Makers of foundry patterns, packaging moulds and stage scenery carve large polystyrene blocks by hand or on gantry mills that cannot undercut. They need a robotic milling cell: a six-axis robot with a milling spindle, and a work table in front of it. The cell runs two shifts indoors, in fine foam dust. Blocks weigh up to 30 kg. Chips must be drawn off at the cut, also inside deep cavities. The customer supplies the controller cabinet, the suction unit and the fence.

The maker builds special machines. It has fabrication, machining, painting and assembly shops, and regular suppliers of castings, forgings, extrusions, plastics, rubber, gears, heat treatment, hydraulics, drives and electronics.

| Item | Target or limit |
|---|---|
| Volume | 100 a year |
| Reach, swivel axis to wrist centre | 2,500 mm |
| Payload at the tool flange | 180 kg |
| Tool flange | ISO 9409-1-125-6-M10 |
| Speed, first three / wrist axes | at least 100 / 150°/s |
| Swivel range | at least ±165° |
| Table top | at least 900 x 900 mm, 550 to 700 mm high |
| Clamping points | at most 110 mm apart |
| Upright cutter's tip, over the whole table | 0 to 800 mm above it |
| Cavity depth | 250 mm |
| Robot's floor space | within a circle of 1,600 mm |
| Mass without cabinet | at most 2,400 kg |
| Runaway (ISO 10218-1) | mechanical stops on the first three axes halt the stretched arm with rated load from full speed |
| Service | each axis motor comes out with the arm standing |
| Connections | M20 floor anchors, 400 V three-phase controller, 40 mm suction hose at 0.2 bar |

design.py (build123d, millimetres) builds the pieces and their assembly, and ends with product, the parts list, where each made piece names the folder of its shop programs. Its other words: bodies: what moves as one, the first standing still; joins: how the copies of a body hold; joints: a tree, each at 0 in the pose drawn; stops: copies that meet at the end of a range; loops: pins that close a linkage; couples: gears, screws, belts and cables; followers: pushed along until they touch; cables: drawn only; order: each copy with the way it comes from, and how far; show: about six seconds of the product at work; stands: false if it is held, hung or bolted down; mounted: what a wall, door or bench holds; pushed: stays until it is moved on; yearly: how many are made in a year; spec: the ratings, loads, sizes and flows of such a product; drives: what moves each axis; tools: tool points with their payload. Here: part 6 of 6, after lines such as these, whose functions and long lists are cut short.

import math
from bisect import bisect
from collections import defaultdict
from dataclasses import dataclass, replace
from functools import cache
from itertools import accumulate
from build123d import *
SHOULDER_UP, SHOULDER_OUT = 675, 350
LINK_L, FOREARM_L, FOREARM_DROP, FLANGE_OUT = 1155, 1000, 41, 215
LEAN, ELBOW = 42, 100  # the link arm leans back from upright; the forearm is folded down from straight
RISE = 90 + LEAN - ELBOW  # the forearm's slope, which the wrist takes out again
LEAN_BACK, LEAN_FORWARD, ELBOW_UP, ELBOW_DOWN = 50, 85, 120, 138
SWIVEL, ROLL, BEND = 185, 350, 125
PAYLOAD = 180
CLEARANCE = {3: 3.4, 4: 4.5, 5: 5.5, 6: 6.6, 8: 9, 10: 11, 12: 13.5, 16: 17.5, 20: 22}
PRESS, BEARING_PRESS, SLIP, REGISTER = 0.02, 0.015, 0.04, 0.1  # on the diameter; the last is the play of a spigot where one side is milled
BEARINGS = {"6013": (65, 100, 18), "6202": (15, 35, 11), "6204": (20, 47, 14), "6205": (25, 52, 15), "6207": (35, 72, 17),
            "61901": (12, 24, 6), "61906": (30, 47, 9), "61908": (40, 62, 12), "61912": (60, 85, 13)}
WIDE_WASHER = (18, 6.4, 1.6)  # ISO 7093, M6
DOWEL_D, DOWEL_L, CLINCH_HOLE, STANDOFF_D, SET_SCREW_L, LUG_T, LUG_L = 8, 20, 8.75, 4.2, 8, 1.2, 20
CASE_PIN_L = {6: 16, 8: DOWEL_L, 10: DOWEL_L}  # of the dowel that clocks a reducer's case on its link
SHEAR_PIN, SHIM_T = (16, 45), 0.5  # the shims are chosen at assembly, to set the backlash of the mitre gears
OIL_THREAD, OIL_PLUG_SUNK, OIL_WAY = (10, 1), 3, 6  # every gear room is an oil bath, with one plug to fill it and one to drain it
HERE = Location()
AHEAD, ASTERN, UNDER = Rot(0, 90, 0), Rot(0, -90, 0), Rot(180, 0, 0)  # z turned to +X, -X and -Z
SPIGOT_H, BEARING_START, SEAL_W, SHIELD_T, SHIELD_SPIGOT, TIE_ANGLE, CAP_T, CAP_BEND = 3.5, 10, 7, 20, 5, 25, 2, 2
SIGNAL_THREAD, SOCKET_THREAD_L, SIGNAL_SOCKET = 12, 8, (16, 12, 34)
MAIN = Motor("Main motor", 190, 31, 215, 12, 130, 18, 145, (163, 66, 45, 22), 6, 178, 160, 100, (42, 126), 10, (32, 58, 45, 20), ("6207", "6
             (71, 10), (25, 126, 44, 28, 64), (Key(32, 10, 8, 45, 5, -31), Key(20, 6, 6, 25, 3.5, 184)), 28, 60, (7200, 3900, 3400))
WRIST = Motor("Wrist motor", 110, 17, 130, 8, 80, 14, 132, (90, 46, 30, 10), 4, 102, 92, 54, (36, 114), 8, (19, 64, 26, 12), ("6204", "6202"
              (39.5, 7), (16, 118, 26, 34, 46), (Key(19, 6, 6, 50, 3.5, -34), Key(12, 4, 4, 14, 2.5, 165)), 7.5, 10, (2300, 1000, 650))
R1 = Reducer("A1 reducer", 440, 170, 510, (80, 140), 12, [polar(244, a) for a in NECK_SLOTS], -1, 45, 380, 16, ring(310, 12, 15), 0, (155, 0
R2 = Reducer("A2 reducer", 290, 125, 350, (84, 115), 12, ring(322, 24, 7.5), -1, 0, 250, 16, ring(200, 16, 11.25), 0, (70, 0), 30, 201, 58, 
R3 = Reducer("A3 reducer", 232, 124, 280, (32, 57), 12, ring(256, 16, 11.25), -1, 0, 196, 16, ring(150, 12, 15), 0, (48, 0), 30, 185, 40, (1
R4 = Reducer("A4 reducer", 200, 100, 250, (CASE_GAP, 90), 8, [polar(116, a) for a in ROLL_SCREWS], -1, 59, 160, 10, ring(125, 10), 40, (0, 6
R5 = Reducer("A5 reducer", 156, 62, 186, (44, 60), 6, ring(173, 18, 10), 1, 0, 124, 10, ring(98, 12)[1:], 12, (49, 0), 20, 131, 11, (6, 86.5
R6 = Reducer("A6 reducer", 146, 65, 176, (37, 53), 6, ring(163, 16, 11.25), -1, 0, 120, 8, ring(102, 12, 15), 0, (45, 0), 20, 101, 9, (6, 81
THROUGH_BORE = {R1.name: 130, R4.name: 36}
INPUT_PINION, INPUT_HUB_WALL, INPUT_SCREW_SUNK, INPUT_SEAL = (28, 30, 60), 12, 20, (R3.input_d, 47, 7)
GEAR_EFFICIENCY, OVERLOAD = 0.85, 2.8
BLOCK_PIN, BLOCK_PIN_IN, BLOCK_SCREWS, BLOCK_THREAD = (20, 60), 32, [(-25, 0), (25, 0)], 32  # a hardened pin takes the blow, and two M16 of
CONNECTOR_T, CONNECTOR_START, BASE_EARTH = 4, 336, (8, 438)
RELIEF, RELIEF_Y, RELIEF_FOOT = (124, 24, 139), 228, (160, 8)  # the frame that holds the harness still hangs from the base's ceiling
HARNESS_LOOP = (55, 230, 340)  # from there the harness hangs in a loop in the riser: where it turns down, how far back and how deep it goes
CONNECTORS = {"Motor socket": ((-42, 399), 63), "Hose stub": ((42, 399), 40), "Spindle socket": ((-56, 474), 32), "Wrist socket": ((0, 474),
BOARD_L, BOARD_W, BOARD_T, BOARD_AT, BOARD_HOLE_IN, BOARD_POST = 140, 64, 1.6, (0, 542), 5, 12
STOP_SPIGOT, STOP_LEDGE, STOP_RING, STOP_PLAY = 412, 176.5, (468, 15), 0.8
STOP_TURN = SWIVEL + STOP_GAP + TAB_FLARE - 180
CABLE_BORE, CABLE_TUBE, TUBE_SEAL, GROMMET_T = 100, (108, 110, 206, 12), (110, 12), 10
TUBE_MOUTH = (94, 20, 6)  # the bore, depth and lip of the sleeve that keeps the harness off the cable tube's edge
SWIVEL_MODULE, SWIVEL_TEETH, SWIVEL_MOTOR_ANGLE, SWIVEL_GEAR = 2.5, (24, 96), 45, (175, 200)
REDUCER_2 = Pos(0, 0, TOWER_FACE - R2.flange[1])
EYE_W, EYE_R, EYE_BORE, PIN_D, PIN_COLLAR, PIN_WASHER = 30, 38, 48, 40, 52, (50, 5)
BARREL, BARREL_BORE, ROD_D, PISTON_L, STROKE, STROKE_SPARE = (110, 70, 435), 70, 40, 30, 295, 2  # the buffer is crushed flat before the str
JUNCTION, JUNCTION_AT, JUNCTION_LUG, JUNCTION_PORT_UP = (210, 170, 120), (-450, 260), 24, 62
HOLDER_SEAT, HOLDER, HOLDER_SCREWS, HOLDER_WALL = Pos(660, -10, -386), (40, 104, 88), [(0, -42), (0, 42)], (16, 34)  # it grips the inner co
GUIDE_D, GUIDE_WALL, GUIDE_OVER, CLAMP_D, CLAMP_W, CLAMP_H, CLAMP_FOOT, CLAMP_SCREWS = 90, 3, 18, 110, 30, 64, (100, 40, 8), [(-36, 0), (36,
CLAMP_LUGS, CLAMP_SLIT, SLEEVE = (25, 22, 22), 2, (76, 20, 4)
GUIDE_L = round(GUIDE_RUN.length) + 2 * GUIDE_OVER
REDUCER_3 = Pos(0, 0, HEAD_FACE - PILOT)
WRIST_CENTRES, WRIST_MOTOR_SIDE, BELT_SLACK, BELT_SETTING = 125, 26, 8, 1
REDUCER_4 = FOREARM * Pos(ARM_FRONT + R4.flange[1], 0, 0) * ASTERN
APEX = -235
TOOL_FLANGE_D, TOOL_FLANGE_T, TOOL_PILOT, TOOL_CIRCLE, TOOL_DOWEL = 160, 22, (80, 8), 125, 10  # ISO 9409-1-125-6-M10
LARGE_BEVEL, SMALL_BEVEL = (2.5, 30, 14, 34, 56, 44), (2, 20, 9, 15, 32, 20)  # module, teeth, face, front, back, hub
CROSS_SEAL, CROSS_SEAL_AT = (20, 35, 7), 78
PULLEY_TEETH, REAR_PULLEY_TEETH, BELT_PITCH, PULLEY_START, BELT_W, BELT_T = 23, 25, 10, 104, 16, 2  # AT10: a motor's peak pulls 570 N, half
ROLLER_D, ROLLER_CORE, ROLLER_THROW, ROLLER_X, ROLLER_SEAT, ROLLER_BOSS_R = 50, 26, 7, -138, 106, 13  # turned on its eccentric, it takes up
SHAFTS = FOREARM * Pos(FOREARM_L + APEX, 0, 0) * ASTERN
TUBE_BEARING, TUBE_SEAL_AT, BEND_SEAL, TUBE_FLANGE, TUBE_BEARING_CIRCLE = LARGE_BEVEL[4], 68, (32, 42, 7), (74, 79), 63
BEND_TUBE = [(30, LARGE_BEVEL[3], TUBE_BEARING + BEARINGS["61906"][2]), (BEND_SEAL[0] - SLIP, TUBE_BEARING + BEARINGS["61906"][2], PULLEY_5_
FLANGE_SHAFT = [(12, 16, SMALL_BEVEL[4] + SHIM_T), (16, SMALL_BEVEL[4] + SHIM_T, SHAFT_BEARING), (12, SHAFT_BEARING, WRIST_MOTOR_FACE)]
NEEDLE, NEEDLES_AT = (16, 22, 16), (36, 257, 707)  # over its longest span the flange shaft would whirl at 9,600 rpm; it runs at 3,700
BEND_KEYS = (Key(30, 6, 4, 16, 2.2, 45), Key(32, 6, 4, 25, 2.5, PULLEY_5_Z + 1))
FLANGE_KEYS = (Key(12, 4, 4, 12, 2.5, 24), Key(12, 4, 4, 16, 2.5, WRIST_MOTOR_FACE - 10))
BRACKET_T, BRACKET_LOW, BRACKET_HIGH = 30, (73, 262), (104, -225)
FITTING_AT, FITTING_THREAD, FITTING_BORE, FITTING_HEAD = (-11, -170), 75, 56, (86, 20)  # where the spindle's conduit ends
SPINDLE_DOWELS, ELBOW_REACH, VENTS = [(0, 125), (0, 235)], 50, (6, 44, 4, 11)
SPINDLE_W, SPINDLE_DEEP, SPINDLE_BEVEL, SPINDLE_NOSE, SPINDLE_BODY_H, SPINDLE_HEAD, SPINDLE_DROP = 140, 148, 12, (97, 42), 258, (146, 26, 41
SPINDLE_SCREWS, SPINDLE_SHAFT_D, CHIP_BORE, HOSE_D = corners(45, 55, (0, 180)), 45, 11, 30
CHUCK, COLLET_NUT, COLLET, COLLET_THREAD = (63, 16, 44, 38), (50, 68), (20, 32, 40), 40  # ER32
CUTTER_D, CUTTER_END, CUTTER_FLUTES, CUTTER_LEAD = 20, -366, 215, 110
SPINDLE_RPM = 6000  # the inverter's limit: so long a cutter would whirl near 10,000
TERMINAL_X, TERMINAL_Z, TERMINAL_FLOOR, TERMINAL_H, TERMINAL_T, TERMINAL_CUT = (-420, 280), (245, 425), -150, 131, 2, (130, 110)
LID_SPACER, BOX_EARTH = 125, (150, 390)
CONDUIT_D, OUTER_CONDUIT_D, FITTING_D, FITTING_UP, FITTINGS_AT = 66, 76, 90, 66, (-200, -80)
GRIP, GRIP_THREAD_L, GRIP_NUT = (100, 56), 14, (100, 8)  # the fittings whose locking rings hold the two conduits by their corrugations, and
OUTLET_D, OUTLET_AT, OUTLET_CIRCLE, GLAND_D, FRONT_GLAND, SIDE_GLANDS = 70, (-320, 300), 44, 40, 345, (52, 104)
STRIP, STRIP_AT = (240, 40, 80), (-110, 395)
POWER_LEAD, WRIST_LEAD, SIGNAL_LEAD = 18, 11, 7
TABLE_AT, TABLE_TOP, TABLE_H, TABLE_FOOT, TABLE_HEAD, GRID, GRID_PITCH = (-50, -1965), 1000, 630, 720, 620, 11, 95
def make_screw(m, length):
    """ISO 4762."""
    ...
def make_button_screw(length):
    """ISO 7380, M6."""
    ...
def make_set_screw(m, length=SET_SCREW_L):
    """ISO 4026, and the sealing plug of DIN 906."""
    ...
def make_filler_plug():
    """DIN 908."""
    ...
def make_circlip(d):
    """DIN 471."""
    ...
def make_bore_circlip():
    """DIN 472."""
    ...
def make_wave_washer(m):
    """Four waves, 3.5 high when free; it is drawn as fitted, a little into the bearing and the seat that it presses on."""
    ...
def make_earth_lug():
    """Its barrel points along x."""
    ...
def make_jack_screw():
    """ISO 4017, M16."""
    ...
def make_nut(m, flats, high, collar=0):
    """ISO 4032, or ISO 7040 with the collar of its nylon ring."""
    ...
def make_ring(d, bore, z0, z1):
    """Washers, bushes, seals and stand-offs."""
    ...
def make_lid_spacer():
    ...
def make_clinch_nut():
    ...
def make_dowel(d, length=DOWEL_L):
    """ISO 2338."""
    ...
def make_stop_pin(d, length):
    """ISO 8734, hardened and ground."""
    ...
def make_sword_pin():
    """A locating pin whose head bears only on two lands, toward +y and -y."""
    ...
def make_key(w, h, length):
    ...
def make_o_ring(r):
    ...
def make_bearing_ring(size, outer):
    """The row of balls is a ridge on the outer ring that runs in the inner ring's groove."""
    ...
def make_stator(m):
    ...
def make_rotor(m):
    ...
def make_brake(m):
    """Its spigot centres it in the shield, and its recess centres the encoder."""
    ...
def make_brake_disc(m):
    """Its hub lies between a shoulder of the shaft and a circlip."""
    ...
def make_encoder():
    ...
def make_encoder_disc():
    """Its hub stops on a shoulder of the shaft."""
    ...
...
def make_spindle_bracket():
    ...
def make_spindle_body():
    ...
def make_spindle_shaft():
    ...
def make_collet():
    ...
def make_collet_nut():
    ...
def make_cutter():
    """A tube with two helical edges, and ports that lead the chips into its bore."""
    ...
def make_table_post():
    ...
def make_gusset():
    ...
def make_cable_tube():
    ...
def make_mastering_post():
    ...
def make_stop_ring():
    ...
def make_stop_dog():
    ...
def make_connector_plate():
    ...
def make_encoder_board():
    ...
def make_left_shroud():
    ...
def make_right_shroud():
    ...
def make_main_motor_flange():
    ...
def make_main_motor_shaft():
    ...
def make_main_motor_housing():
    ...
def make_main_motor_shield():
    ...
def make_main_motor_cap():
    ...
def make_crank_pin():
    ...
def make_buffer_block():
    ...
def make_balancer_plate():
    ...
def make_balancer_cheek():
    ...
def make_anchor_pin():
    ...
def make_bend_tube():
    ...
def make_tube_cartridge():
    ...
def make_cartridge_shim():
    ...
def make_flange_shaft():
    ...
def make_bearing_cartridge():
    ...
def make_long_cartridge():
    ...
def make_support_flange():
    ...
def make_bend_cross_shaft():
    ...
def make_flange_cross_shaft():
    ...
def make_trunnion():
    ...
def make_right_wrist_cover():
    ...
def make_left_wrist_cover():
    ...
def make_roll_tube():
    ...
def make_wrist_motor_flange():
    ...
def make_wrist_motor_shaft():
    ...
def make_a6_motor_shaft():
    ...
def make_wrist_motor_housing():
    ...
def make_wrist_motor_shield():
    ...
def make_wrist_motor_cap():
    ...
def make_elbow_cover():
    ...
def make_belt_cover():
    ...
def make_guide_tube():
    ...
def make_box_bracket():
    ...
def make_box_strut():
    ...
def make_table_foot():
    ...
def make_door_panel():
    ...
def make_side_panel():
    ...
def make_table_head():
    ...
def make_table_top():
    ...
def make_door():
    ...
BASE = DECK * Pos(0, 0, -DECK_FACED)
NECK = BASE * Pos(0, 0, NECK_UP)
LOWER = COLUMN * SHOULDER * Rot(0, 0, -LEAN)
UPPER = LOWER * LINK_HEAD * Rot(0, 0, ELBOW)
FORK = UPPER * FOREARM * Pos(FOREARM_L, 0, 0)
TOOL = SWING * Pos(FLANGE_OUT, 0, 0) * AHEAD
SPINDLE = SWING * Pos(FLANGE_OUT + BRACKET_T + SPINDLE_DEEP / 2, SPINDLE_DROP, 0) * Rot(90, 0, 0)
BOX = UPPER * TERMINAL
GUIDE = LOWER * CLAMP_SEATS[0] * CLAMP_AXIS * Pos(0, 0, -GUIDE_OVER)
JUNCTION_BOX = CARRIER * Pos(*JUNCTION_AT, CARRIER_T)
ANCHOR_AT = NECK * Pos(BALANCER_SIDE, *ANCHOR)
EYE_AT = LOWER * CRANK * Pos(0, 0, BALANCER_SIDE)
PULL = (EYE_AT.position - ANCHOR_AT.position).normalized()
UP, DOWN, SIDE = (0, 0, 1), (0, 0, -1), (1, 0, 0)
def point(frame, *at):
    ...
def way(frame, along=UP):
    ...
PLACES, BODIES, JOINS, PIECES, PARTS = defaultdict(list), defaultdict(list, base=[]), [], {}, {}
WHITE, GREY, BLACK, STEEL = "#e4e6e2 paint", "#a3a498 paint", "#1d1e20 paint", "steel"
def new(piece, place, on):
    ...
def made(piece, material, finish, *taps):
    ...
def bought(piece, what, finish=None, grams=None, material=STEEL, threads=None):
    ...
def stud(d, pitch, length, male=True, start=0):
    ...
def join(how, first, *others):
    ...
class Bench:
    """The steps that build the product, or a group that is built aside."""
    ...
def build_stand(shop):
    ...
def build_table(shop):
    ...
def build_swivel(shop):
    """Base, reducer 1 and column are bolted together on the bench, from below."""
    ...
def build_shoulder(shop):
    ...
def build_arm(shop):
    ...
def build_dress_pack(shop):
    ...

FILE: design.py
def build_spindle(shop):
    dowel = shop.put(new(bought("Dowel 10", f"ISO2338 {TOOL_DOWEL}x{DOWEL_L}"), TOOL * Pos(0, TOOL_CIRCLE / 2, -DOWEL_L / 2), "tool flange"), TOOL, UP, 20)
    join("press", dowel, "Tool flange-1")
    shop.put(new(made("Spindle bracket", "aluminium 6061-T6", "#c4c6c4 paint"), TOOL, "tool flange"), TOOL, UP, 30)
    shop.screw(BRACKET_FRONT[0], TOOL, TOOL_FLANGE_HOLES[1], "tool flange")
    shop.pins(DOWEL_D, DOWEL_L, [TOOL * Pos(*spot, BRACKET_T - DOWEL_L / 2) for spot in SPINDLE_DOWELS], "tool flange", "Spindle bracket-1")
    at, thread = TOOL * Pos(*FITTING_AT), (FITTING_THREAD, 1.5)
    shop.put(new(bought("Conduit fitting", f"swivel bulkhead fitting M{FITTING_THREAD}x1.5 for a conduit of {CONDUIT_D}, with cable star", "#cfd3d2 plastic", 150, "PA6",
                        stud(*thread, BRACKET_T + 8, start=BRACKET_T + 8)), at, "tool flange"), TOOL, DOWN, BRACKET_T + 12)
    shop.put(new(bought(f"Lock nut M{FITTING_THREAD}", f"lock nut M{FITTING_THREAD}x1.5", "nickel", threads=stud(*thread, 6, male=False, start=6)), at * Pos(0, 0, BRACKET_T), "tool flange"), TOOL, UP, 15)
    unit, bench = "electrospindle motor 400 V, 6 N m to 12000 rpm, cooled by a 24 V fan, hollow shaft for chip extraction, ER32", Bench("spindle")
    nose = stud(COLLET_THREAD, 1.5, COLLET_NUT[1] - 10 - CHUCK[3], start=-CHUCK[3])
    bench.put([new(bought("Spindle body", unit, "#eef2f2 paint", 22000, "aluminium", SPINDLE_TAPS.threads()), SPINDLE, "tool flange"),
               new(bought("Spindle shaft", unit, "blackened steel", 5200, threads=nose), SPINDLE, "spindle")])
    collet = bench.put(new(bought("Collet", f"ER32 collet clamp for a shank of {CUTTER_D}", STEEL), SPINDLE, "spindle"), SPINDLE, DOWN, 45)
    bench.put(new(bought("Collet nut", "collet nut ER32", "blackened steel", threads=stud(COLLET_THREAD, 1.5, COLLET_NUT[1] - CHUCK[3] - 7, False, -CHUCK[3] - 3)), SPINDLE, "spindle"), SPINDLE, DOWN, 35)
    cutter = bench.put(new(bought("Cutter", f"hollow foam cutter {CUTTER_D} x 350, two flutes, hardened", STEEL), SPINDLE, "spindle"), SPINDLE, DOWN, 60)
    join("clamp", collet, cutter)
    shop.put(bench, TOOL, UP, 40)
    shop.screw(BRACKET_BACK[0], TOOL, SPINDLE_TAPS, "tool flange", aside=lambda x, y: (0, 1, 0))


SHOP = Bench()
GROUNDED = [build_stand(SHOP)]
for build in (build_swivel, build_shoulder, build_arm, build_dress_pack, build_spindle):
    build(SHOP)
GROUNDED.append(build_table(SHOP))


# ======== Motion

def hinge(name, on, moves, frame, span=None, along=UP):
    return {"name": name, "type": "hinge", "on": on, "moves": moves, "at": frame.position, "axis": way(frame, along)} | ({"range": span} if span else {})


def gears(follows, drive, ratio, *between, **more):
    return {"follows": follows, "drive": drive, "ratio": ratio, "between": list(between)} | more


def reduction(follows, r, sign, link="carrier"):
    return gears(follows, r.name[:2], sign * r.ratio, PARTS[r.name]["input"], PARTS[r.name][link], unit=True)


def drive(r, m, speed, stage=1, **more):
    axis = r.name[:2]
    rated = round(m.torque * r.ratio * stage * GEAR_EFFICIENCY, -1)
    return {"joint": axis, "by": [PARTS[axis]["stator"], PARTS[axis]["rotor"]], "rated": rated, "peak": round(OVERLOAD * rated, -1), "speed": speed, "brake": True} | more


def belted(follows, drive, belt, *between):
    return {"follows": follows, "drive": drive, "between": list(between), "belt": belt}


SWIVEL_STAGE, SHAFT_AXIS = SWIVEL_TEETH[1] / SWIVEL_TEETH[0], UPPER * SHAFTS
# The ranges are the bare arm's, kept by the controller, which also keeps the spindle off the fork, the column and the table.
# It brakes ahead of each limit. Should it fail to, A1, A2 and A3 run into their buffers.
# With the spindle's conduit on, the controller keeps A4 and A6 together within 200 degrees
# Each wrist train is given against its own axis. A4 also drags A5 and A6 along by a part in a hundred, and A5 drags A6; the controller takes that out
JOINTS = [
    hinge("A1", "base", "column", NECK, [-SWIVEL, SWIVEL]),
    hinge("A2", "column", "link arm", LOWER * REDUCER_2, [LEAN - LEAN_BACK, LEAN + LEAN_FORWARD]),
    hinge("A3", "link arm", "arm", UPPER * REDUCER_3, [-ELBOW_UP - ELBOW, ELBOW_DOWN - ELBOW]),
    hinge("A4", "arm", "fork", UPPER * REDUCER_4, [-ROLL, ROLL], DOWN),
    hinge("A5", "fork", "swing housing", FORK, [-BEND - RISE, BEND - RISE]),
    hinge("A6", "swing housing", "tool flange", TOOL, [-ROLL, ROLL]),
    hinge("spindle", "tool flange", "spindle", SPINDLE, along=DOWN),
    hinge("stop ring", "base", "stop ring", BASE * Pos(0, 0, STOP_LEDGE), [-STOP_TURN, STOP_TURN]),
    hinge("A1 centre gear", "column", "A1 centre gear", NECK),
    *[hinge(f"{axis} motor", PARTS[axis]["on"], f"{axis} motor", PARTS[axis]["motor"]) for axis in ("A1", "A2", "A3", "A4", "A5")],
    hinge("A6 motor", "fork", "A6 motor", PARTS["A6"]["motor"]),  # its bearings sit in the arm; it lies on the axis of A4, and its angle counts from the fork
    hinge("A4 tube", "arm", "A4 tube", SHAFT_AXIS),
    hinge("A5 tube", "fork", "A5 tube", SHAFT_AXIS),
    *[hinge(f"{axis} roller", "fork", f"{axis} roller", FORK * side * ROLLER_AT) for axis, side in (("A5", HERE), ("A6", UNDER))],
    hinge("A5 cross shaft", "fork", "A5 cross shaft", FORK * CROSS),
    hinge("A5 input", "fork", "A5 input", FORK),
    hinge("A6 cross shaft", "fork", "A6 cross shaft", FORK * CROSS),
    hinge("A6 hand shaft", "swing housing", "A6 hand shaft", FORK),
    hinge("A6 input", "swing housing", "A6 input", TOOL),
    hinge("balancer", "column", "balancer barrel", ANCHOR_AT, along=SIDE),
    {"name": "balancer rod", "type": "slide", "on": "balancer barrel", "moves": "balancer rod", "at": EYE_AT.position, "axis": PULL,
     "range": [SHORTEST - balancer_length(LEAN), SHORTEST + STROKE - balancer_length(LEAN)]},
]
COUPLES = [
    reduction("A1 centre gear", R1, 1), gears("A1 motor", "A1 centre gear", -SWIVEL_STAGE, "A1 pinion-1", PARTS[R1.name]["input"]),
    reduction("A2 motor", R2, 1), reduction("A3 motor", R3, -1),
    reduction("A4 tube", R4, -1), belted("A4 motor", "A4 tube", "Rear belt-1", "A4 motor pulley-1", "Roll pulley-1"),
    reduction("A5 input", R5, 1), belted("A5 cross shaft", "A5 input", "Wrist belt-1", "Flanged pulley-1", "Plain pulley-1"),
    belted("A5 roller", "A5 input", "Wrist belt-1", "Tension roller-1", "Plain pulley-1"),
    gears("A5 tube", "A5 cross shaft", -1, PARTS["A5 tube"]["gear"], PARTS["A5 cross shaft"]["gear"]),
    belted("A5 motor", "A5 tube", "Rear belt-2", "A5 motor pulley-1", "Bend pulley-1"),
    reduction("A6 input", R6, 1), gears("A6 hand shaft", "A6 input", 1, PARTS["A6 hand shaft"]["gear"], PARTS["A6 input"]),
    belted("A6 cross shaft", "A6 hand shaft", "Wrist belt-2", "Flanged pulley-2", "Plain pulley-2"),
    belted("A6 roller", "A6 hand shaft", "Wrist belt-2", "Tension roller-2", "Plain pulley-2"),
    gears("A6 motor", "A6 cross shaft", 1, PARTS["A6 shaft"]["gear"], PARTS["A6 cross shaft"]["gear"]),
]
# The payload counts at the flange; as on any such arm, less is allowed further out. The motors turn up to 4,000 rpm. The rating of A2 is that of motor and reducer alone, without the counterbalance
DRIVES = [drive(R1, MAIN, 120, SWIVEL_STAGE), drive(R2, MAIN, 115), drive(R3, MAIN, 112), drive(R4, WRIST, 179),
          drive(R5, WRIST, 172, **{"with": "A4"}), drive(R6, WRIST, 219, **{"with": "A4"}),
          {"joint": "spindle", "by": ["Spindle body-1", "Spindle shaft-1"], "rated": 6, "peak": 9, "speed": SPINDLE_RPM * 6}]


def cutting(x, y, up, seconds, tilt=0, roll=0):
    """A move that brings the cutter's tip over the point x, y of the table, up above its top."""
    x, y = TABLE_AT[0] + x, TABLE_AT[1] + y
    out = math.hypot(x, y) - SHOULDER_OUT - FLANGE_OUT - BRACKET_T - SPINDLE_DEEP / 2
    high = TABLE_H + up + SPINDLE_DROP - CUTTER_END - BASE.position.Z - SHOULDER_UP
    fore, far = math.hypot(FOREARM_L, FOREARM_DROP), math.hypot(out, high)
    lean = math.degrees(math.atan2(out, high) - math.acos((LINK_L ** 2 + far ** 2 - fore ** 2) / (2 * LINK_L * far)))
    fold = 180 - math.degrees(math.acos((LINK_L ** 2 + fore ** 2 - far ** 2) / (2 * LINK_L * fore)) + math.atan2(FOREARM_DROP, FOREARM_L))
    return {"move": {"A1": math.degrees(math.atan2(x, -y)), "A2": LEAN + lean, "A3": fold - ELBOW, "A4": roll, "A5": 90 - lean - fold - RISE, "A6": tilt}, "seconds": seconds}


SHOW = [cutting(-380, 300, 500, 1.6), cutting(-380, 300, 150, 0.5), cutting(380, 300, 150, 0.9), cutting(380, 0, 150, 0.4), cutting(-380, 0, 150, 0.9),
        cutting(-300, -300, 250, 0.6, 25, 15), cutting(300, -300, 250, 1.1, -25, -15), cutting(0, 0, 700, 0.6), {"move": {f"A{k}": 0 for k in range(1, 7)}, "seconds": 1.4}]
for step, seconds in zip(SHOW, accumulate(step["seconds"] for step in SHOW)):
    step["move"]["spindle"] = 720 * seconds


# ======== Cables

def cable(d, finish, *stops, bend=3.4):
    """A cable along straight runs between stops (body, point), with the corners rounded."""
    on, at = [body for body, _ in stops], [Vector(p) for _, p in stops]
    runs = [b - a for a, b in zip(at, at[1:])]
    halves = [0, *(math.tan(math.radians(a.get_angle(b)) / 2) for a, b in zip(runs, runs[1:])), 0]
    radii = [bend * d, *(min(bend * d, runs[k - 1].length / (halves[k - 1] + halves[k]), runs[k].length / (halves[k] + halves[k + 1])) for k in range(1, len(runs))), 0]
    through = []
    for k, run in enumerate(runs):
        along = run.normalized()
        start, end = at[k] + along * radii[k] * halves[k], at[k + 1] - along * radii[k + 1] * halves[k + 1]
        through += [[on[k], start, along]] * ((end - start).length > 2 or k == 0) + [[on[k + 1], end, along]] * ((end - start).length > 2 or k > 0)
    return {"d": d, "finish": finish, "through": through}


def on(body, frame, *points):
    return [(body, point(frame, *p)) for p in points]


def plug(axis, power, out):
    """The last run of a lead, straight into a motor's plug."""
    _, high, reach = PARTS[axis]["sockets"][power]
    return on(PARTS[axis]["on"], PARTS[axis]["plugs"][power], (reach + out, 0, high), (reach, 0, high))


def rising(lead, up, *further):
    """A lead from under the connector plate through the strain relief, down into the riser in a loop, and up through its slot in the cable tube: 1.3 m of it are free to twist."""
    (d, start, (x, low), slot), (turn, back, deep) = HARNESS[lead], HARNESS_LOOP
    ahead = x + (x - start[0]) * (RELIEF_Y - turn) / (start[1] - RELIEF_Y)
    return cable(d, LEAD, *on("base", BASE, start, (*start[:2], low), (ahead, turn, low), (ahead, back + low, -deep - low), (*slot, -deep - low)), *on("column", NECK, (*slot, up)), *further)


def to_junction(lead, gland, up):
    (y, high, _), face = JUNCTION_GLANDS[gland], JUNCTION[0] / 2 + GLAND_OUT
    return rising(lead, up, *on("column", JUNCTION_BOX, (face + 130, y, high), (face, y, high)))


def earth_wire(body, *further):
    return cable(4, "#9ab82a plastic", *on(body, PARTS[f"{body} earth"], (LUG_L, 0, 3.2), (LUG_L + 16, 0, 3.2)), *further)


def conduit_port(k):
    return on("column", JUNCTION_BOX, *[(JUNCTION_PORTS[k][0], -JUNCTION[1] / 2 - out, JUNCTION_PORT_UP) for out in (4, 50)])


def in_box(x, z, up=FITTING_UP):
    return on("arm", BOX, (x, z, up))


def from_strip(k, down):
    """From the terminal strip down through a hole of the outlet."""
    (u, v), up = OUTLET_HOLES[k][0], 46 + 4 * k
    return [*in_box(STRIP_AT[0] - STRIP[0] / 2 + 6 + 12 * k, STRIP_FACE, up), *[in_box(OUTLET_AT[0] + u, OUTLET_AT[1] - v, z)[0] for z in (up, down)]]


def wrist_lead(axis, power, k):
    """Those of the lowest motor keep close to the arm."""
    last = plug(axis, power, 60 if power else 36)
    beside = [("arm", last[0][1] + 130 * way(UPPER, (0, -2, 1)))] * (axis == "A5")
    return cable(WRIST_LEAD if power else SIGNAL_LEAD, LEAD, *from_strip(k, -70), *beside, *last)


def to_wrist_clamp(d, side):
    """From the outer conduit through the terminal box, and along the forearm into the spindle's conduit."""
    gland, enters, end = SIDE_GLANDS[side], FITTINGS_AT[1] + 16 - 30 * side, WRIST_CLAMP * CLAMP_AXIS * Pos(17 - 28 * side, 0, 0)
    deep, high = TERMINAL_Z[0] + 3.4 * d, TERMINAL_FLOOR - FITTING_UP
    return cable(d, LEAD, *in_box(enters, TERMINAL_Z[0]), *in_box(enters, deep), *in_box(gland, deep), *on("arm", UPPER, (gland, high, end.position.Z)),
                 *on("arm", UPPER * end, (0, 0, 100), (0, 0, CLAMP_W / 2)))


LEAD, CONDUIT, STRIP_FACE, WALL_Z = "#c9cbc7 rubber", "#cfd3d2 plastic", STRIP_AT[1] - STRIP[1] / 2, TERMINAL_Z[0]
THROUGH_HOLDER = [tuple(point(HOLDER_SEAT, x, 0, HOLDER[2] / 2)) for x in (-120, 60)]

# Rails, all from the controller's cabinet, which holds their fuses and overload trips:
#   amplifiers 1 to 3: 400 V, 20 A and 56 A for two seconds each, with 24 V 2 A for each brake; Motor socket, one lead of 4 x 4 + 2 x 1 mm2 to each main motor's 70 A plug
#   amplifiers 4 to 6: 400 V, 5.4 A and 15 A at peak each, with 24 V 0.8 A for each brake; Wrist socket, one lead to the terminal strip, 4 x 1.5 + 2 x 0.75 mm2 on to each wrist motor
#   spindle inverter: 400 V, 16 A, limited to 6,000 rpm, with the winding's thermistor and 24 V 0.5 A for the fan; Spindle socket, one lead of 4 x 2.5 + 4 x 0.5 mm2 to the spindle's plug
#   logic: 24 V, 0.4 A, and the encoder bus; Data socket to J1 and the fuse of the encoder board, whose J2 to J7 feed the six encoders with 5 V, 0.15 A each, through screened leads
#   earth: a core in every power lead to its motor and to the junction box, and a wire and a screw of their own for the base and the terminal box
#   The stop buttons and the door switches are the cell's: they cut the amplifiers, the inverter and the brakes' 24 V, so that the brakes close.
# Chips are sucked through cutter, spindle and hose to the Hose stub.
CABLES = [
    cable(WRIST_LEAD, LEAD, *on("base", BASE, under_socket("Data socket"), (*under_socket("Data socket")[:2], 95), (*under_board(0)[:2], 95), under_board(0))),
    earth_wire("base", *on("base", BASE, (BASE_EARTH[0] + LUG_L + 16, BASE_EARTH[1], 125), (*under_socket("Motor socket", 0, 24)[:2], 125), under_socket("Motor socket", 0, 24))),
    earth_wire("arm", *in_box(60, BOX_EARTH[1], 30), *in_box(STRIP_AT[0] + STRIP[0] / 2, BOX_EARTH[1], 30)),
    rising("motor 1", 420, *plug("A1", 1, 156)),
    rising("encoder 1", 385, *plug("A1", 0, 108)),
    rising("motor 2", 540, *on("column", NECK, (325, -85, 400)), *plug("A2", 1, 150)),
    rising("encoder 2", 500, *on("column", NECK, (290, -130, 400)), *plug("A2", 0, 90)),
    *[to_junction(lead, k, up) for k, (lead, up) in enumerate((("hose", 235), ("spindle", 195), ("motor 3", 195), ("wrist motors", 225)))],
    *[to_junction(f"encoder {3 + k}", 4 + k, 205 + 12 * (k % 2)) for k in range(4)],
    cable(CONDUIT_D, CONDUIT, conduit_port(1)[0], *on("column", NECK, (-394, 90, 180), (-345, -250, 130)), *on("link arm", LOWER, (40, 40, -335), *THROUGH_HOLDER, (815, -46, -365), (960, -46, -430), (1180, -46, -380)),
          *on("arm", HERE, (-345, 690, 2400), (-70, 720, 2370)), *in_box(FITTINGS_AT[0], WALL_Z - 130), *in_box(FITTINGS_AT[0], WALL_Z + 5)),
    cable(OUTER_CONDUIT_D, CONDUIT, conduit_port(0)[0], *on("column", NECK, (-492, 130, 180), (-474, -255, 118)), *on("link arm", GUIDE, (0, 0, -215), (0, 0, GUIDE_L + 60)),
          *on("arm", HERE, (-500, 640, 2440), (-110, 660, 2510)), *in_box(FITTINGS_AT[1], WALL_Z - 150), *in_box(FITTINGS_AT[1], WALL_Z + 5)),
    *[cable(d, LEAD, *in_box(FITTINGS_AT[0] + x, WALL_Z + 5, up), *in_box(FITTINGS_AT[0] + x + 60, STRIP_FACE, up)) for d, x, up in ((POWER_LEAD, 14, 66), (POWER_LEAD, -10, 54), (WRIST_LEAD, -10, 76))],
    cable(HOSE_D, LEAD, *in_box(STRIP_AT[0] + STRIP[0] / 2, STRIP_AT[1]), *in_box(130, STRIP_AT[1]), *in_box(220, FRONT_GLAND), *in_box(455, FRONT_GLAND),
          *on("arm", UPPER, (445, -206, 150), (220, -190, 165)), *plug("A3", 1, 60)),  # motor 3's lead, in a sleeve
    cable(SIGNAL_LEAD, LEAD, *from_strip(0, -90), *on("arm", UPPER, (-130, 90, 330)), *plug("A3", 0, 36)),
    *[wrist_lead(axis, power, 2 * k + 2 - power) for k, axis in enumerate(("A5", "A6", "A4")) for power in (1, 0)],
    to_wrist_clamp(POWER_LEAD, 0), to_wrist_clamp(HOSE_D, 1),
    cable(CONDUIT_D, CONDUIT, *on("arm", UPPER * WRIST_CLAMP * CLAMP_AXIS, (0, 0, CLAMP_W / 2), (0, 0, -165)), *on("fork", FORK, (-250, -520, 60), (85, -450, 20)),
          *on("tool flange", TOOL, (*FITTING_AT, -130), (*FITTING_AT, -2))),
    cable(POWER_LEAD, LEAD, *on("tool flange", TOOL, (FITTING_AT[0] - 17, FITTING_AT[1], 0), (FITTING_AT[0] - 17, FITTING_AT[1], 150), (-110, -265, 165), (10, -340, 135)),
          *on("tool flange", SPINDLE * SPINDLE_PLUG, (0, 0, 130), (0, 0, 0))),
    cable(HOSE_D, LEAD, *on("tool flange", TOOL, (0, FITTING_AT[1], 0)), *on("tool flange", SPINDLE, (-ELBOW_REACH, 0, HOSE_TOP))),
]

if __name__ == "__main__":
    assembly = Compound(children=[
        PLACES["Floor plate"][0] * make_floor_plate(),  # Floor plate-1
        PLACES["Riser tube"][0] * make_riser_tube(),  # Riser tube-1
        *[at * piece for piece in [make_gusset()] for at in PLACES["Gusset"]],  # Gusset
        PLACES["Deck"][0] * make_deck(),  # Deck-1
        *[at * piece for piece in [make_drum_half()] for at in PLACES["Drum half"]],  # Drum half
        PLACES["Column"][0] * make_column(),  # Column-1
        PLACES["Cable tube"][0] * make_cable_tube(),  # Cable tube-1
        PLACES["A1 reducer case"][0] * make_reducer_case(R1),  # A1 reducer case-1
        PLACES["A1 reducer carrier"][0] * make_reducer_carrier(R1),  # A1 reducer carrier-1
        PLACES["A1 reducer input"][0] * make_reducer_input(R1),  # A1 reducer input-1
        PLACES["A1 reducer O-ring"][0] * make_o_ring(R1),  # A1 reducer O-ring-1
        PLACES["Tube seal"][0] * make_ring(THROUGH_BORE[R1.name], CABLE_TUBE_STEPS[0][0], 0, TUBE_SEAL[1]),  # Tube seal-1
        PLACES["Mouth sleeve"][0] * make_tube_sleeve(CABLE_TUBE[1] - 1, CABLE_BORE, TUBE_MOUTH),  # Mouth sleeve-1
        PLACES["Base frame"][0] * make_base_frame(),  # Base frame-1
        PLACES["Strain relief"][0] * make_strain_relief(),  # Strain relief-1
        PLACES["Column grommet"][0] * make_column_grommet(),  # Column grommet-1
        PLACES["Bundle clamp"][0] * make_bundle_clamp(),  # Bundle clamp-1
        *[at * piece for piece in [make_filler_plug()] for at in PLACES["Filler plug"]],  # Filler plug
        *[at * piece for piece in [make_set_screw(OIL_THREAD[0])] for at in PLACES["Oil plug"]],  # Oil plug
        PLACES["Stop dog"][0] * make_stop_dog(),  # Stop dog-1
        PLACES["Stop ring"][0] * make_stop_ring(),  # Stop ring-1
        PLACES["Mastering post"][0] * make_mastering_post(),  # Mastering post-1
        PLACES["Connector plate"][0] * make_connector_plate(),  # Connector plate-1
        PLACES["Encoder board"][0] * make_encoder_board(),  # Encoder board-1
        PLACES["Motor socket"][0] * make_panel_socket(CONNECTORS["Motor socket"][1], 0),  # Motor socket-1
        PLACES["Hose stub"][0] * make_panel_socket(CONNECTORS["Hose stub"][1], HOSE_D - 6),  # Hose stub-1
        PLACES["Spindle socket"][0] * make_panel_socket(CONNECTORS["Spindle socket"][1], 0),  # Spindle socket-1
        PLACES["Wrist socket"][0] * make_panel_socket(CONNECTORS["Wrist socket"][1], 0),  # Wrist socket-1
        PLACES["Data socket"][0] * make_panel_socket(CONNECTORS["Data socket"][1], 0),  # Data socket-1
        *[at * piece for piece in [make_earth_lug()] for at in PLACES["Earth lug"]],  # Earth lug
        PLACES["Left shroud"][0] * make_left_shroud(),  # Left shroud-1
        *[at * piece for piece in [make_ring(*WIDE_WASHER[:2], 0, WIDE_WASHER[2])] for at in PLACES["Washer M6"]],  # Washer M6
        PLACES["Right shroud"][0] * make_right_shroud(),  # Right shroud-1
        *[at * piece for piece in [make_main_motor_flange()] for at in PLACES["Main motor flange"]],  # Main motor flange
        *[at * piece for piece in [make_ring(MAIN.seal_d, BEARINGS[MAIN.bearings[0]][0], -1, SEAL_W - 1)] for at in PLACES["Main motor shaft seal"]],  # Main motor shaft seal
        *[at * piece for piece in [make_main_motor_shaft()] for at in PLACES["Main motor shaft"]],  # Main motor shaft
        *[at * piece for piece in [make_rotor(MAIN)] for at in PLACES["Main motor rotor"]],  # Main motor rotor
        *[at * piece for piece in [make_main_motor_housing()] for at in PLACES["Main motor housing"]],  # Main motor housing
        *[at * piece for piece in [make_stator(MAIN)] for at in PLACES["Main motor stator"]],  # Main motor stator
        *[at * piece for piece in [make_wave_washer(MAIN)] for at in PLACES["Main motor wave washer"]],  # Main motor wave washer
        *[at * piece for piece in [make_main_motor_shield()] for at in PLACES["Main motor shield"]],  # Main motor shield
        *[at * piece for piece in [make_brake(MAIN)] for at in PLACES["Main motor brake"]],  # Main motor brake
        *[at * piece for piece in [make_brake_disc(MAIN)] for at in PLACES["Main motor brake disc"]],  # Main motor brake disc
        *[at * piece for piece in [make_encoder()] for at in PLACES["Encoder"]],  # Encoder
        *[at * piece for piece in [make_encoder_disc()] for at in PLACES["Encoder disc"]],  # Encoder disc
        *[at * piece for piece in [make_main_motor_cap()] for at in PLACES["Main motor cap"]],  # Main motor cap
        *[at * piece for piece in [make_angled_socket(SIGNAL_THREAD, *SIGNAL_SOCKET)] for at in PLACES["Encoder socket"]],  # Encoder socket
        *[at * piece for piece in [make_angled_socket(MAIN.socket[0], *MAIN.socket[2:])] for at in PLACES["Main power socket"]],  # Main power socket
        *[at * piece for piece in [make_angled_socket(WRIST.socket[0], *WRIST.socket[2:])] for at in PLACES["Power socket"]],  # Power socket
        PLACES["A1 pinion"][0] * make_a1_pinion(),  # A1 pinion-1
        PLACES["Drive pinion"][0] * make_a1_pinion(),  # Drive pinion-1
        PLACES["A2 reducer case"][0] * make_reducer_case(R2),  # A2 reducer case-1
        PLACES["A2 reducer carrier"][0] * make_reducer_carrier(R2),  # A2 reducer carrier-1
        PLACES["A2 reducer input"][0] * make_reducer_input(R2),  # A2 reducer input-1
        PLACES["A2 reducer O-ring"][0] * make_o_ring(R2),  # A2 reducer O-ring-1
        PLACES["Link arm"][0] * make_link_arm(),  # Link arm-1
        PLACES["Conduit holder"][0] * make_conduit_holder(),  # Conduit holder-1
        PLACES["Crank pin"][0] * make_crank_pin(),  # Crank pin-1
        *[at * piece for piece in [make_buffer_block()] for at in PLACES["Buffer block"]],  # Buffer block
        *[at * piece for piece in [make_buffer("Swivel buffer")] for at in PLACES["Swivel buffer"]],  # Swivel buffer
        *[at * piece for piece in [make_buffer("Buffer")] for at in PLACES["Buffer"]],  # Buffer
        *[at * piece for piece in [make_buffer("Elbow buffer")] for at in PLACES["Elbow buffer"]],  # Elbow buffer
        *[at * piece for piece in [make_buffer_cap()] for at in PLACES["Buffer cap"]],  # Buffer cap
        PLACES["Balancer plate"][0] * make_balancer_plate(),  # Balancer plate-1
        *[at * piece for piece in [make_balancer_cheek()] for at in PLACES["Balancer cheek"]],  # Balancer cheek
        PLACES["Balancer barrel"][0] * make_balancer_barrel(),  # Balancer barrel-1
        PLACES["Balancer rod"][0] * make_balancer_rod(),  # Balancer rod-1
        *[at * piece for piece in [make_ring(EYE_BORE + 2 * PRESS, PIN_D, -EYE_W / 2, EYE_W / 2)] for at in PLACES["Eye bush"]],  # Eye bush
        *[at * piece for piece in [make_accumulator()] for at in PLACES["Accumulator"]],  # Accumulator
        PLACES["Pressure gauge"][0] * make_port_fitting(50, 28),  # Pressure gauge-1
        PLACES["Filling valve"][0] * make_port_fitting(20, 30),  # Filling valve-1
        PLACES["Breather"][0] * make_port_fitting(14, 8),  # Breather-1
        PLACES["Anchor pin"][0] * make_anchor_pin(),  # Anchor pin-1

        *[at * piece for piece in [make_ring(PIN_WASHER[0], CLEARANCE[10], 0, PIN_WASHER[1])] for at in PLACES["End washer"]],  # End washer
        PLACES["Arm housing"][0] * make_arm_housing(),  # Arm housing-1
        PLACES["A3 reducer case"][0] * make_reducer_case(R3),  # A3 reducer case-1
        PLACES["A3 reducer carrier"][0] * make_reducer_carrier(R3),  # A3 reducer carrier-1
        PLACES["A3 reducer input"][0] * make_reducer_input(R3),  # A3 reducer input-1
        PLACES["A3 reducer O-ring"][0] * make_o_ring(R3),  # A3 reducer O-ring-1
        PLACES["Input seal"][0] * make_ring(INPUT_SEAL[1], INPUT_SEAL[0], 0, INPUT_SEAL[2]),  # Input seal-1
        PLACES["Wrist fork"][0] * make_wrist_fork(),  # Wrist fork-1
        PLACES["Bend tube"][0] * make_bend_tube(),  # Bend tube-1
        *[at * piece for piece in [make_ring(NEEDLE[1] + 2 * PRESS, NEEDLE[0] + SLIP, 0, NEEDLE[2])] for at in PLACES["Needle bearing"]],  # Needle bearing
        PLACES["Tube cartridge"][0] * make_tube_cartridge(),  # Tube cartridge-1
        PLACES["Bend tube seal"][0] * make_ring(BEND_SEAL[1], BEND_TUBE[1][0], 0, BEND_SEAL[2]),  # Bend tube seal-1
        *[at * piece for piece in [make_cartridge_shim()] for at in PLACES["Cartridge shim"]],  # Cartridge shim
        *[at * piece for piece in [make_mitre_gear(LARGE_BEVEL, BEND_KEYS[0])] for at in PLACES["Large mitre gear"]],  # Large mitre gear
        PLACES["Flange shaft"][0] * make_flange_shaft(),  # Flange shaft-1
        *[at * piece for piece in [make_ring(18, FLANGE_SHAFT[0][0] + 0.1, 0, SHIM_T)] for at in PLACES["Gear shim"]],  # Gear shim
        *[at * piece for piece in [make_mitre_gear(SMALL_BEVEL, FLANGE_KEYS[0])] for at in PLACES["Small mitre gear"]],  # Small mitre gear
        *[at * piece for piece in [make_ring(CROSS_SEAL[1], CROSS_SEAL[0], 0, CROSS_SEAL[2])] for at in PLACES["Cross shaft seal"]],  # Cross shaft seal
        PLACES["Bend cross shaft"][0] * make_bend_cross_shaft(),  # Bend cross shaft-1
        PLACES["Bearing cartridge"][0] * make_bearing_cartridge(),  # Bearing cartridge-1
        PLACES["Long cartridge"][0] * make_long_cartridge(),  # Long cartridge-1
        *[at * piece for piece in [make_flange_cross_shaft()] for at in PLACES["Flange cross shaft"]],  # Flange cross shaft
        PLACES["Swing housing"][0] * make_swing_housing(),  # Swing housing-1
        PLACES["A6 reducer case"][0] * make_reducer_case(R6),  # A6 reducer case-1
        PLACES["A6 reducer carrier"][0] * make_reducer_carrier(R6),  # A6 reducer carrier-1
        PLACES["A6 reducer input"][0] * make_reducer_input(R6),  # A6 reducer input-1
        PLACES["A6 reducer O-ring"][0] * make_o_ring(R6),  # A6 reducer O-ring-1
        PLACES["Tool flange"][0] * make_tool_flange(),  # Tool flange-1
        PLACES["A5 reducer case"][0] * make_reducer_case(R5),  # A5 reducer case-1
        PLACES["A5 reducer carrier"][0] * make_reducer_carrier(R5),  # A5 reducer carrier-1
        PLACES["A5 reducer input"][0] * make_reducer_input(R5),  # A5 reducer input-1
        PLACES["A5 reducer O-ring"][0] * make_o_ring(R5),  # A5 reducer O-ring-1
        PLACES["Trunnion"][0] * make_trunnion(),  # Trunnion-1
        PLACES["Support flange"][0] * make_support_flange(),  # Support flange-1
        *[at * piece for piece in [make_pulley(FLANGED_PULLEY)] for at in PLACES["Flanged pulley"]],  # Flanged pulley
        *[at * piece for piece in [make_pulley(PLAIN_PULLEY)] for at in PLACES["Plain pulley"]],  # Plain pulley
        *[at * piece for piece in [make_belt(PULLEY_TEETH, -APEX)] for at in PLACES["Wrist belt"]],  # Wrist belt
        *[at * piece for piece in [make_eccentric()] for at in PLACES["Eccentric"]],  # Eccentric
        *[at * piece for piece in [make_ring(ROLLER_D, ROLLER_CORE, *ROLLER_SPAN)] for at in PLACES["Tension roller"]],  # Tension roller
        PLACES["Right wrist cover"][0] * make_right_wrist_cover(),  # Right wrist cover-1
        PLACES["Left wrist cover"][0] * make_left_wrist_cover(),  # Left wrist cover-1
        PLACES["A4 reducer case"][0] * make_reducer_case(R4),  # A4 reducer case-1
        PLACES["A4 reducer carrier"][0] * make_reducer_carrier(R4),  # A4 reducer carrier-1
        PLACES["A4 reducer input"][0] * make_reducer_input(R4),  # A4 reducer input-1
        PLACES["A4 reducer O-ring"][0] * make_o_ring(R4),  # A4 reducer O-ring-1
        PLACES["Roll tube"][0] * make_roll_tube(),  # Roll tube-1
        PLACES["Roll pulley"][0] * make_pulley(ROLL_PULLEY),  # Roll pulley-1
        PLACES["Bend pulley"][0] * make_pulley(BEND_PULLEY),  # Bend pulley-1
        *[at * piece for piece in [make_belt(REAR_PULLEY_TEETH, WRIST_CENTRES)] for at in PLACES["Rear belt"]],  # Rear belt
        PLACES["Motor plate"][0] * make_motor_plate(),  # Motor plate-1
        *[at * piece for piece in [make_wrist_motor_flange()] for at in PLACES["Wrist motor flange"]],  # Wrist motor flange
        *[at * piece for piece in [make_ring(WRIST.seal_d, BEARINGS[WRIST.bearings[0]][0], -1, SEAL_W - 1)] for at in PLACES["Wrist motor shaft seal"]],  # Wrist motor shaft seal
        *[at * piece for piece in [make_wrist_motor_shaft()] for at in PLACES["Wrist motor shaft"]],  # Wrist motor shaft
        PLACES["A6 motor shaft"][0] * make_a6_motor_shaft(),  # A6 motor shaft-1
        *[at * piece for piece in [make_rotor(WRIST)] for at in PLACES["Wrist motor rotor"]],  # Wrist motor rotor
        *[at * piece for piece in [make_wrist_motor_housing()] for at in PLACES["Wrist motor housing"]],  # Wrist motor housing
        *[at * piece for piece in [make_stator(WRIST)] for at in PLACES["Wrist motor stator"]],  # Wrist motor stator
        *[at * piece for piece in [make_wave_washer(WRIST)] for at in PLACES["Wrist motor wave washer"]],  # Wrist motor wave washer
        *[at * piece for piece in [make_wrist_motor_shield()] for at in PLACES["Wrist motor shield"]],  # Wrist motor shield
        *[at * piece for piece in [make_brake(WRIST)] for at in PLACES["Wrist motor brake"]],  # Wrist motor brake
        *[at * piece for piece in [make_brake_disc(WRIST)] for at in PLACES["Wrist motor brake disc"]],  # Wrist motor brake disc
        *[at * piece for piece in [make_wrist_motor_cap()] for at in PLACES["Wrist motor cap"]],  # Wrist motor cap
        PLACES["A4 motor pulley"][0] * make_pulley(MOTOR_PULLEYS["A4"]),  # A4 motor pulley-1
        PLACES["A5 motor pulley"][0] * make_pulley(MOTOR_PULLEYS["A5"]),  # A5 motor pulley-1
        PLACES["Coupling"][0] * make_coupling(),  # Coupling-1
        PLACES["Coupling hub"][0] * make_coupling_hub(),  # Coupling hub-1
        PLACES["Coupling spider"][0] * make_coupling_spider(),  # Coupling spider-1
        *[at * piece for piece in [make_belt_cover()] for at in PLACES["Belt cover"]],  # Belt cover
        PLACES["Elbow cover"][0] * make_elbow_cover(),  # Elbow cover-1
        PLACES["Junction box"][0] * make_junction_box(),  # Junction box-1
        *[at * piece for piece in [make_clamp()] for at in PLACES["Conduit clamp"]],  # Conduit clamp
        PLACES["Guide tube"][0] * make_guide_tube(),  # Guide tube-1
        *[at * piece for piece in [make_tube_sleeve(GUIDE_D, GUIDE_D - 2 * GUIDE_WALL, SLEEVE)] for at in PLACES["Tube sleeve"]],  # Tube sleeve
        PLACES["Conduit insert"][0] * make_conduit_insert(),  # Conduit insert-1
        PLACES["Box bracket"][0] * make_box_bracket(),  # Box bracket-1
        PLACES["Box strut"][0] * make_box_strut(),  # Box strut-1
        PLACES["Terminal box"][0] * make_terminal_box(),  # Terminal box-1
        PLACES["Terminal strip"][0] * make_terminal_strip(),  # Terminal strip-1
        PLACES["Lead outlet"][0] * make_grommet(OUTLET_D, OUTLET_HOLES),  # Lead outlet-1
        *[at * piece for piece in [make_grommet(GLAND_D, [((0, 0), HOSE_D + 0.5)])] for at in PLACES["Hose grommet"]],  # Hose grommet
        PLACES["Lead grommet"][0] * make_grommet(GLAND_D, [((0, 0), POWER_LEAD + 0.5)]),  # Lead grommet-1
        PLACES["Harness fitting"][0] * make_conduit_grip(CONDUIT_D),  # Harness fitting-1
        PLACES["Dress fitting"][0] * make_conduit_grip(OUTER_CONDUIT_D),  # Dress fitting-1
        *[at * piece for piece in [make_nut(FITTING_D, *GRIP_NUT)] for at in PLACES["Lock nut M90"]],  # Lock nut M90
        *[at * piece for piece in [make_lid_spacer()] for at in PLACES["Lid spacer"]],  # Lid spacer
        PLACES["Terminal lid"][0] * make_terminal_lid(),  # Terminal lid-1
        PLACES["Spindle bracket"][0] * make_spindle_bracket(),  # Spindle bracket-1
        PLACES["Conduit fitting"][0] * make_conduit_fitting(),  # Conduit fitting-1
        PLACES["Spindle body"][0] * make_spindle_body(),  # Spindle body-1
        PLACES["Spindle shaft"][0] * make_spindle_shaft(),  # Spindle shaft-1
        PLACES["Collet"][0] * make_collet(),  # Collet-1
        PLACES["Collet nut"][0] * make_collet_nut(),  # Collet nut-1
        PLACES["Cutter"][0] * make_cutter(),  # Cutter-1
        PLACES["Table foot"][0] * make_table_foot(),  # Table foot-1
        *[at * piece for piece in [make_table_post()] for at in PLACES["Table post"]],  # Table post
        PLACES["Door panel"][0] * make_door_panel(),  # Door panel-1
        *[at * piece for piece in [make_side_panel()] for at in PLACES["Side panel"]],  # Side panel
        PLACES["Table head"][0] * make_table_head(),  # Table head-1
        PLACES["Table top"][0] * make_table_top(),  # Table top-1
        PLACES["Door"][0] * make_door(),  # Door-1
        PLACES["Bearing 61908 inner ring"][0] * make_bearing_ring("61908", outer=False),  # Bearing 61908 inner ring-1
        PLACES["Bearing 61908 outer ring"][0] * make_bearing_ring("61908", outer=True),  # Bearing 61908 outer ring-1
        PLACES["Bearing 6013 inner ring"][0] * make_bearing_ring("6013", outer=False),  # Bearing 6013 inner ring-1
        PLACES["Bearing 6013 outer ring"][0] * make_bearing_ring("6013", outer=True),  # Bearing 6013 outer ring-1
        *[at * piece for piece in [make_bearing_ring("6202", outer=False)] for at in PLACES["Bearing 6202 inner ring"]],  # Bearing 6202 inner ring
        *[at * piece for piece in [make_bearing_ring("6202", outer=True)] for at in PLACES["Bearing 6202 outer ring"]],  # Bearing 6202 outer ring
        *[at * piece for piece in [make_bearing_ring("6204", outer=False)] for at in PLACES["Bearing 6204 inner ring"]],  # Bearing 6204 inner ring
        *[at * piece for piece in [make_bearing_ring("6204", outer=True)] for at in PLACES["Bearing 6204 outer ring"]],  # Bearing 6204 outer ring
        *[at * piece for piece in [make_bearing_ring("6205", outer=False)] for at in PLACES["Bearing 6205 inner ring"]],  # Bearing 6205 inner ring
        *[at * piece for piece in [make_bearing_ring("6205", outer=True)] for at in PLACES["Bearing 6205 outer ring"]],  # Bearing 6205 outer ring
        *[at * piece for piece in [make_bearing_ring("6207", outer=False)] for at in PLACES["Bearing 6207 inner ring"]],  # Bearing 6207 inner ring
        *[at * piece for piece in [make_bearing_ring("6207", outer=True)] for at in PLACES["Bearing 6207 outer ring"]],  # Bearing 6207 outer ring
        PLACES["Bearing 61901 inner ring"][0] * make_bearing_ring("61901", outer=False),  # Bearing 61901 inner ring-1
        PLACES["Bearing 61901 outer ring"][0] * make_bearing_ring("61901", outer=True),  # Bearing 61901 outer ring-1
        PLACES["Bearing 61906 inner ring"][0] * make_bearing_ring("61906", outer=False),  # Bearing 61906 inner ring-1
        PLACES["Bearing 61906 outer ring"][0] * make_bearing_ring("61906", outer=True),  # Bearing 61906 outer ring-1
        PLACES["Bearing 61912 inner ring"][0] * make_bearing_ring("61912", outer=False),  # Bearing 61912 inner ring-1
        PLACES["Bearing 61912 outer ring"][0] * make_bearing_ring("61912", outer=True),  # Bearing 61912 outer ring-1
        *[at * piece for piece in [make_button_screw(12)] for at in PLACES["Button screw M6x12"]],  # Button screw M6x12
        *[at * piece for piece in [make_circlip(12)] for at in PLACES["Circlip 12"]],  # Circlip 12
        *[at * piece for piece in [make_circlip(16)] for at in PLACES["Circlip 16"]],  # Circlip 16
        *[at * piece for piece in [make_circlip(20)] for at in PLACES["Circlip 20"]],  # Circlip 20
        PLACES["Circlip 40"][0] * make_circlip(40),  # Circlip 40-1
        PLACES["Circlip 60"][0] * make_circlip(60),  # Circlip 60-1
        PLACES["Bore circlip 24"][0] * make_bore_circlip(),  # Bore circlip 24-1
        *[at * piece for piece in [make_clinch_nut()] for at in PLACES["Clinch nut"]],  # Clinch nut
        *[at * piece for piece in [make_dowel(DOWEL_D)] for at in PLACES["Dowel 8"]],  # Dowel 8
        *[at * piece for piece in [make_dowel(6, CASE_PIN_L[6])] for at in PLACES["Dowel 6"]],  # Dowel 6
        *[at * piece for piece in [make_dowel(TOOL_DOWEL)] for at in PLACES["Dowel 10"]],  # Dowel 10
        *[at * piece for piece in [make_jack_screw()] for at in PLACES["Jack screw"]],  # Jack screw
        *[at * piece for piece in [make_key(4, 4, 12)] for at in PLACES["Key 4x4x12"]],  # Key 4x4x12
        *[at * piece for piece in [make_key(4, 4, 14)] for at in PLACES["Key 4x4x14"]],  # Key 4x4x14
        PLACES["Key 4x4x16"][0] * make_key(4, 4, 16),  # Key 4x4x16-1
        PLACES["Key 5x5x16"][0] * make_key(5, 5, 16),  # Key 5x5x16-1
        *[at * piece for piece in [make_key(5, 5, 20)] for at in PLACES["Key 5x5x20"]],  # Key 5x5x20
        *[at * piece for piece in [make_key(6, 4, 16)] for at in PLACES["Key 6x4x16"]],  # Key 6x4x16
        PLACES["Key 6x4x25"][0] * make_key(6, 4, 25),  # Key 6x4x25-1
        *[at * piece for piece in [make_key(6, 6, 25)] for at in PLACES["Key 6x6x25"]],  # Key 6x6x25
        *[at * piece for piece in [make_key(6, 6, 50)] for at in PLACES["Key 6x6x50"]],  # Key 6x6x50
        *[at * piece for piece in [make_key(8, 5, 25)] for at in PLACES["Key 8x5x25"]],  # Key 8x5x25
        *[at * piece for piece in [make_key(10, 8, 45)] for at in PLACES["Key 10x8x45"]],  # Key 10x8x45
        PLACES["Lock nut M25"][0] * make_nut(25, 33, 5),  # Lock nut M25-1
        *[at * piece for piece in [make_nut(32, 40, 5)] for at in PLACES["Lock nut M32"]],  # Lock nut M32
        PLACES["Lock nut M40"][0] * make_nut(40, 48, 5),  # Lock nut M40-1
        PLACES["Lock nut M63"][0] * make_nut(63, 71, 5),  # Lock nut M63-1
        PLACES["Lock nut M75"][0] * make_nut(75, 85, 6),  # Lock nut M75-1
        *[at * piece for piece in [make_nut(6, 10, 5.2)] for at in PLACES["Nut M6"]],  # Nut M6
        *[at * piece for piece in [make_nut(16, 24, 14.8)] for at in PLACES["Nut M16"]],  # Nut M16
        *[at * piece for piece in [make_nut(6, 10, 5.2, 1.8)] for at in PLACES["Nylon nut M6"]],  # Nylon nut M6
        *[at * piece for piece in [make_screw(3, 8)] for at in PLACES["Screw M3x8"]],  # Screw M3x8
        *[at * piece for piece in [make_screw(4, 8)] for at in PLACES["Screw M4x8"]],  # Screw M4x8
        *[at * piece for piece in [make_screw(4, 16)] for at in PLACES["Screw M4x16"]],  # Screw M4x16
        *[at * piece for piece in [make_screw(4, 25)] for at in PLACES["Screw M4x25"]],  # Screw M4x25
        *[at * piece for piece in [make_screw(4, 30)] for at in PLACES["Screw M4x30"]],  # Screw M4x30
        *[at * piece for piece in [make_screw(4, 45)] for at in PLACES["Screw M4x45"]],  # Screw M4x45
        *[at * piece for piece in [make_screw(5, 10)] for at in PLACES["Screw M5x10"]],  # Screw M5x10
        *[at * piece for piece in [make_screw(5, 12)] for at in PLACES["Screw M5x12"]],  # Screw M5x12
        *[at * piece for piece in [make_screw(5, 16)] for at in PLACES["Screw M5x16"]],  # Screw M5x16
        *[at * piece for piece in [make_screw(5, 20)] for at in PLACES["Screw M5x20"]],  # Screw M5x20
        PLACES["Screw M6x6"][0] * make_screw(6, 6),  # Screw M6x6-1
        *[at * piece for piece in [make_screw(6, 8)] for at in PLACES["Screw M6x8"]],  # Screw M6x8
        *[at * piece for piece in [make_screw(6, 12)] for at in PLACES["Screw M6x12"]],  # Screw M6x12
        *[at * piece for piece in [make_screw(6, 16)] for at in PLACES["Screw M6x16"]],  # Screw M6x16
        *[at * piece for piece in [make_screw(6, 20)] for at in PLACES["Screw M6x20"]],  # Screw M6x20
        *[at * piece for piece in [make_screw(6, 25)] for at in PLACES["Screw M6x25"]],  # Screw M6x25
        *[at * piece for piece in [make_screw(6, 30)] for at in PLACES["Screw M6x30"]],  # Screw M6x30
        *[at * piece for piece in [make_screw(6, 35)] for at in PLACES["Screw M6x35"]],  # Screw M6x35
        *[at * piece for piece in [make_screw(8, 20)] for at in PLACES["Screw M8x20"]],  # Screw M8x20
        *[at * piece for piece in [make_screw(8, 25)] for at in PLACES["Screw M8x25"]],  # Screw M8x25
        *[at * piece for piece in [make_screw(8, 30)] for at in PLACES["Screw M8x30"]],  # Screw M8x30
        *[at * piece for piece in [make_screw(8, 35)] for at in PLACES["Screw M8x35"]],  # Screw M8x35
        *[at * piece for piece in [make_screw(8, 40)] for at in PLACES["Screw M8x40"]],  # Screw M8x40
        *[at * piece for piece in [make_screw(10, 20)] for at in PLACES["Screw M10x20"]],  # Screw M10x20
        *[at * piece for piece in [make_screw(10, 30)] for at in PLACES["Screw M10x30"]],  # Screw M10x30
        *[at * piece for piece in [make_screw(10, 65)] for at in PLACES["Screw M10x65"]],  # Screw M10x65
        *[at * piece for piece in [make_screw(10, 80)] for at in PLACES["Screw M10x80"]],  # Screw M10x80
        *[at * piece for piece in [make_screw(12, 35)] for at in PLACES["Screw M12x35"]],  # Screw M12x35
        *[at * piece for piece in [make_screw(12, 40)] for at in PLACES["Screw M12x40"]],  # Screw M12x40
        *[at * piece for piece in [make_screw(12, 45)] for at in PLACES["Screw M12x45"]],  # Screw M12x45
        *[at * piece for piece in [make_screw(12, 55)] for at in PLACES["Screw M12x55"]],  # Screw M12x55
        PLACES["Screw M12x190"][0] * make_screw(12, 190),  # Screw M12x190-1
        *[at * piece for piece in [make_screw(16, 55)] for at in PLACES["Screw M16x55"]],  # Screw M16x55
        *[at * piece for piece in [make_screw(16, 60)] for at in PLACES["Screw M16x60"]],  # Screw M16x60
        *[at * piece for piece in [make_screw(16, 65)] for at in PLACES["Screw M16x65"]],  # Screw M16x65
        *[at * piece for piece in [make_screw(16, 70)] for at in PLACES["Screw M16x70"]],  # Screw M16x70
        *[at * piece for piece in [make_screw(16, 80)] for at in PLACES["Screw M16x80"]],  # Screw M16x80
        *[at * piece for piece in [make_screw(20, 55)] for at in PLACES["Screw M20x55"]],  # Screw M20x55
        *[at * piece for piece in [make_set_screw(3, 3)] for at in PLACES["Set screw M3x3"]],  # Set screw M3x3
        PLACES["Set screw M6x6"][0] * make_set_screw(6, 6),  # Set screw M6x6-1
        *[at * piece for piece in [make_set_screw(6)] for at in PLACES["Set screw M6x8"]],  # Set screw M6x8
        *[at * piece for piece in [make_set_screw(8)] for at in PLACES["Set screw M8x8"]],  # Set screw M8x8
        *[at * piece for piece in [make_dowel(*SHEAR_PIN)] for at in PLACES["Shear pin"]],  # Shear pin
        *[at * piece for piece in [make_stop_pin(*SHEAR_PIN)] for at in PLACES["Stop pin 16"]],  # Stop pin 16
        *[at * piece for piece in [make_stop_pin(*BLOCK_PIN)] for at in PLACES["Stop pin 20"]],  # Stop pin 20
        PLACES["Sword pin"][0] * make_sword_pin(),  # Sword pin-1
        *[at * piece for piece in [make_ring(STANDOFF_D, 3, 0, BOARD_POST)] for at in PLACES["Stand-off"]],  # Stand-off
    ])

product = {
    "name": "Foam milling robot, six axes, 2,500 mm reach",
    "yearly": 100,
    "pieces": PIECES,
    "bodies": dict(BODIES),
    "joins": JOINS,
    "joints": JOINTS,
    "loops": [{"between": ["balancer rod", "link arm"], "at": EYE_AT.position, "axis": SIDE}],
    "couples": COUPLES,
    "followers": [{"joint": "stop ring", "between": ["Stop ring-1", "Stop dog-1"], "pushed": True}],
    "stops": [{"joint": "stop ring", "at": side * STOP_TURN, "between": ["Stop ring-1", cap]} for side, cap in ((1, "Buffer cap-1"), (-1, "Buffer cap-2"))],
    "drives": DRIVES,
    "tools": [{"on": "Tool flange-1", "at": TOOL.position, "payload_kg": PAYLOAD}],
    "cables": CABLES,
    "order": SHOP.steps,
    "show": SHOW,
    "stands": False,
    "mounted": GROUNDED,  # by the floor's own anchors
    "spec": {"grams": 2060000,  # an estimate: arm 1,080 kg, riser and shroud 560, table 370, spindle and dress pack 50
             "volts": 400, "mates": [["Tool flange-1", f"PCD {TOOL_CIRCLE}"]],
             "flows": [{"of": "air", "bar": 0.2,  # suction; the hose from the spindle's elbow onward is one of the cables
                        "in": point(SPINDLE, 0, 0, CUTTER_END + 3), "out": point(SPINDLE, 3 - ELBOW_REACH, 0, HOSE_TOP), "bore": CHIP_BORE - 1}]},
}
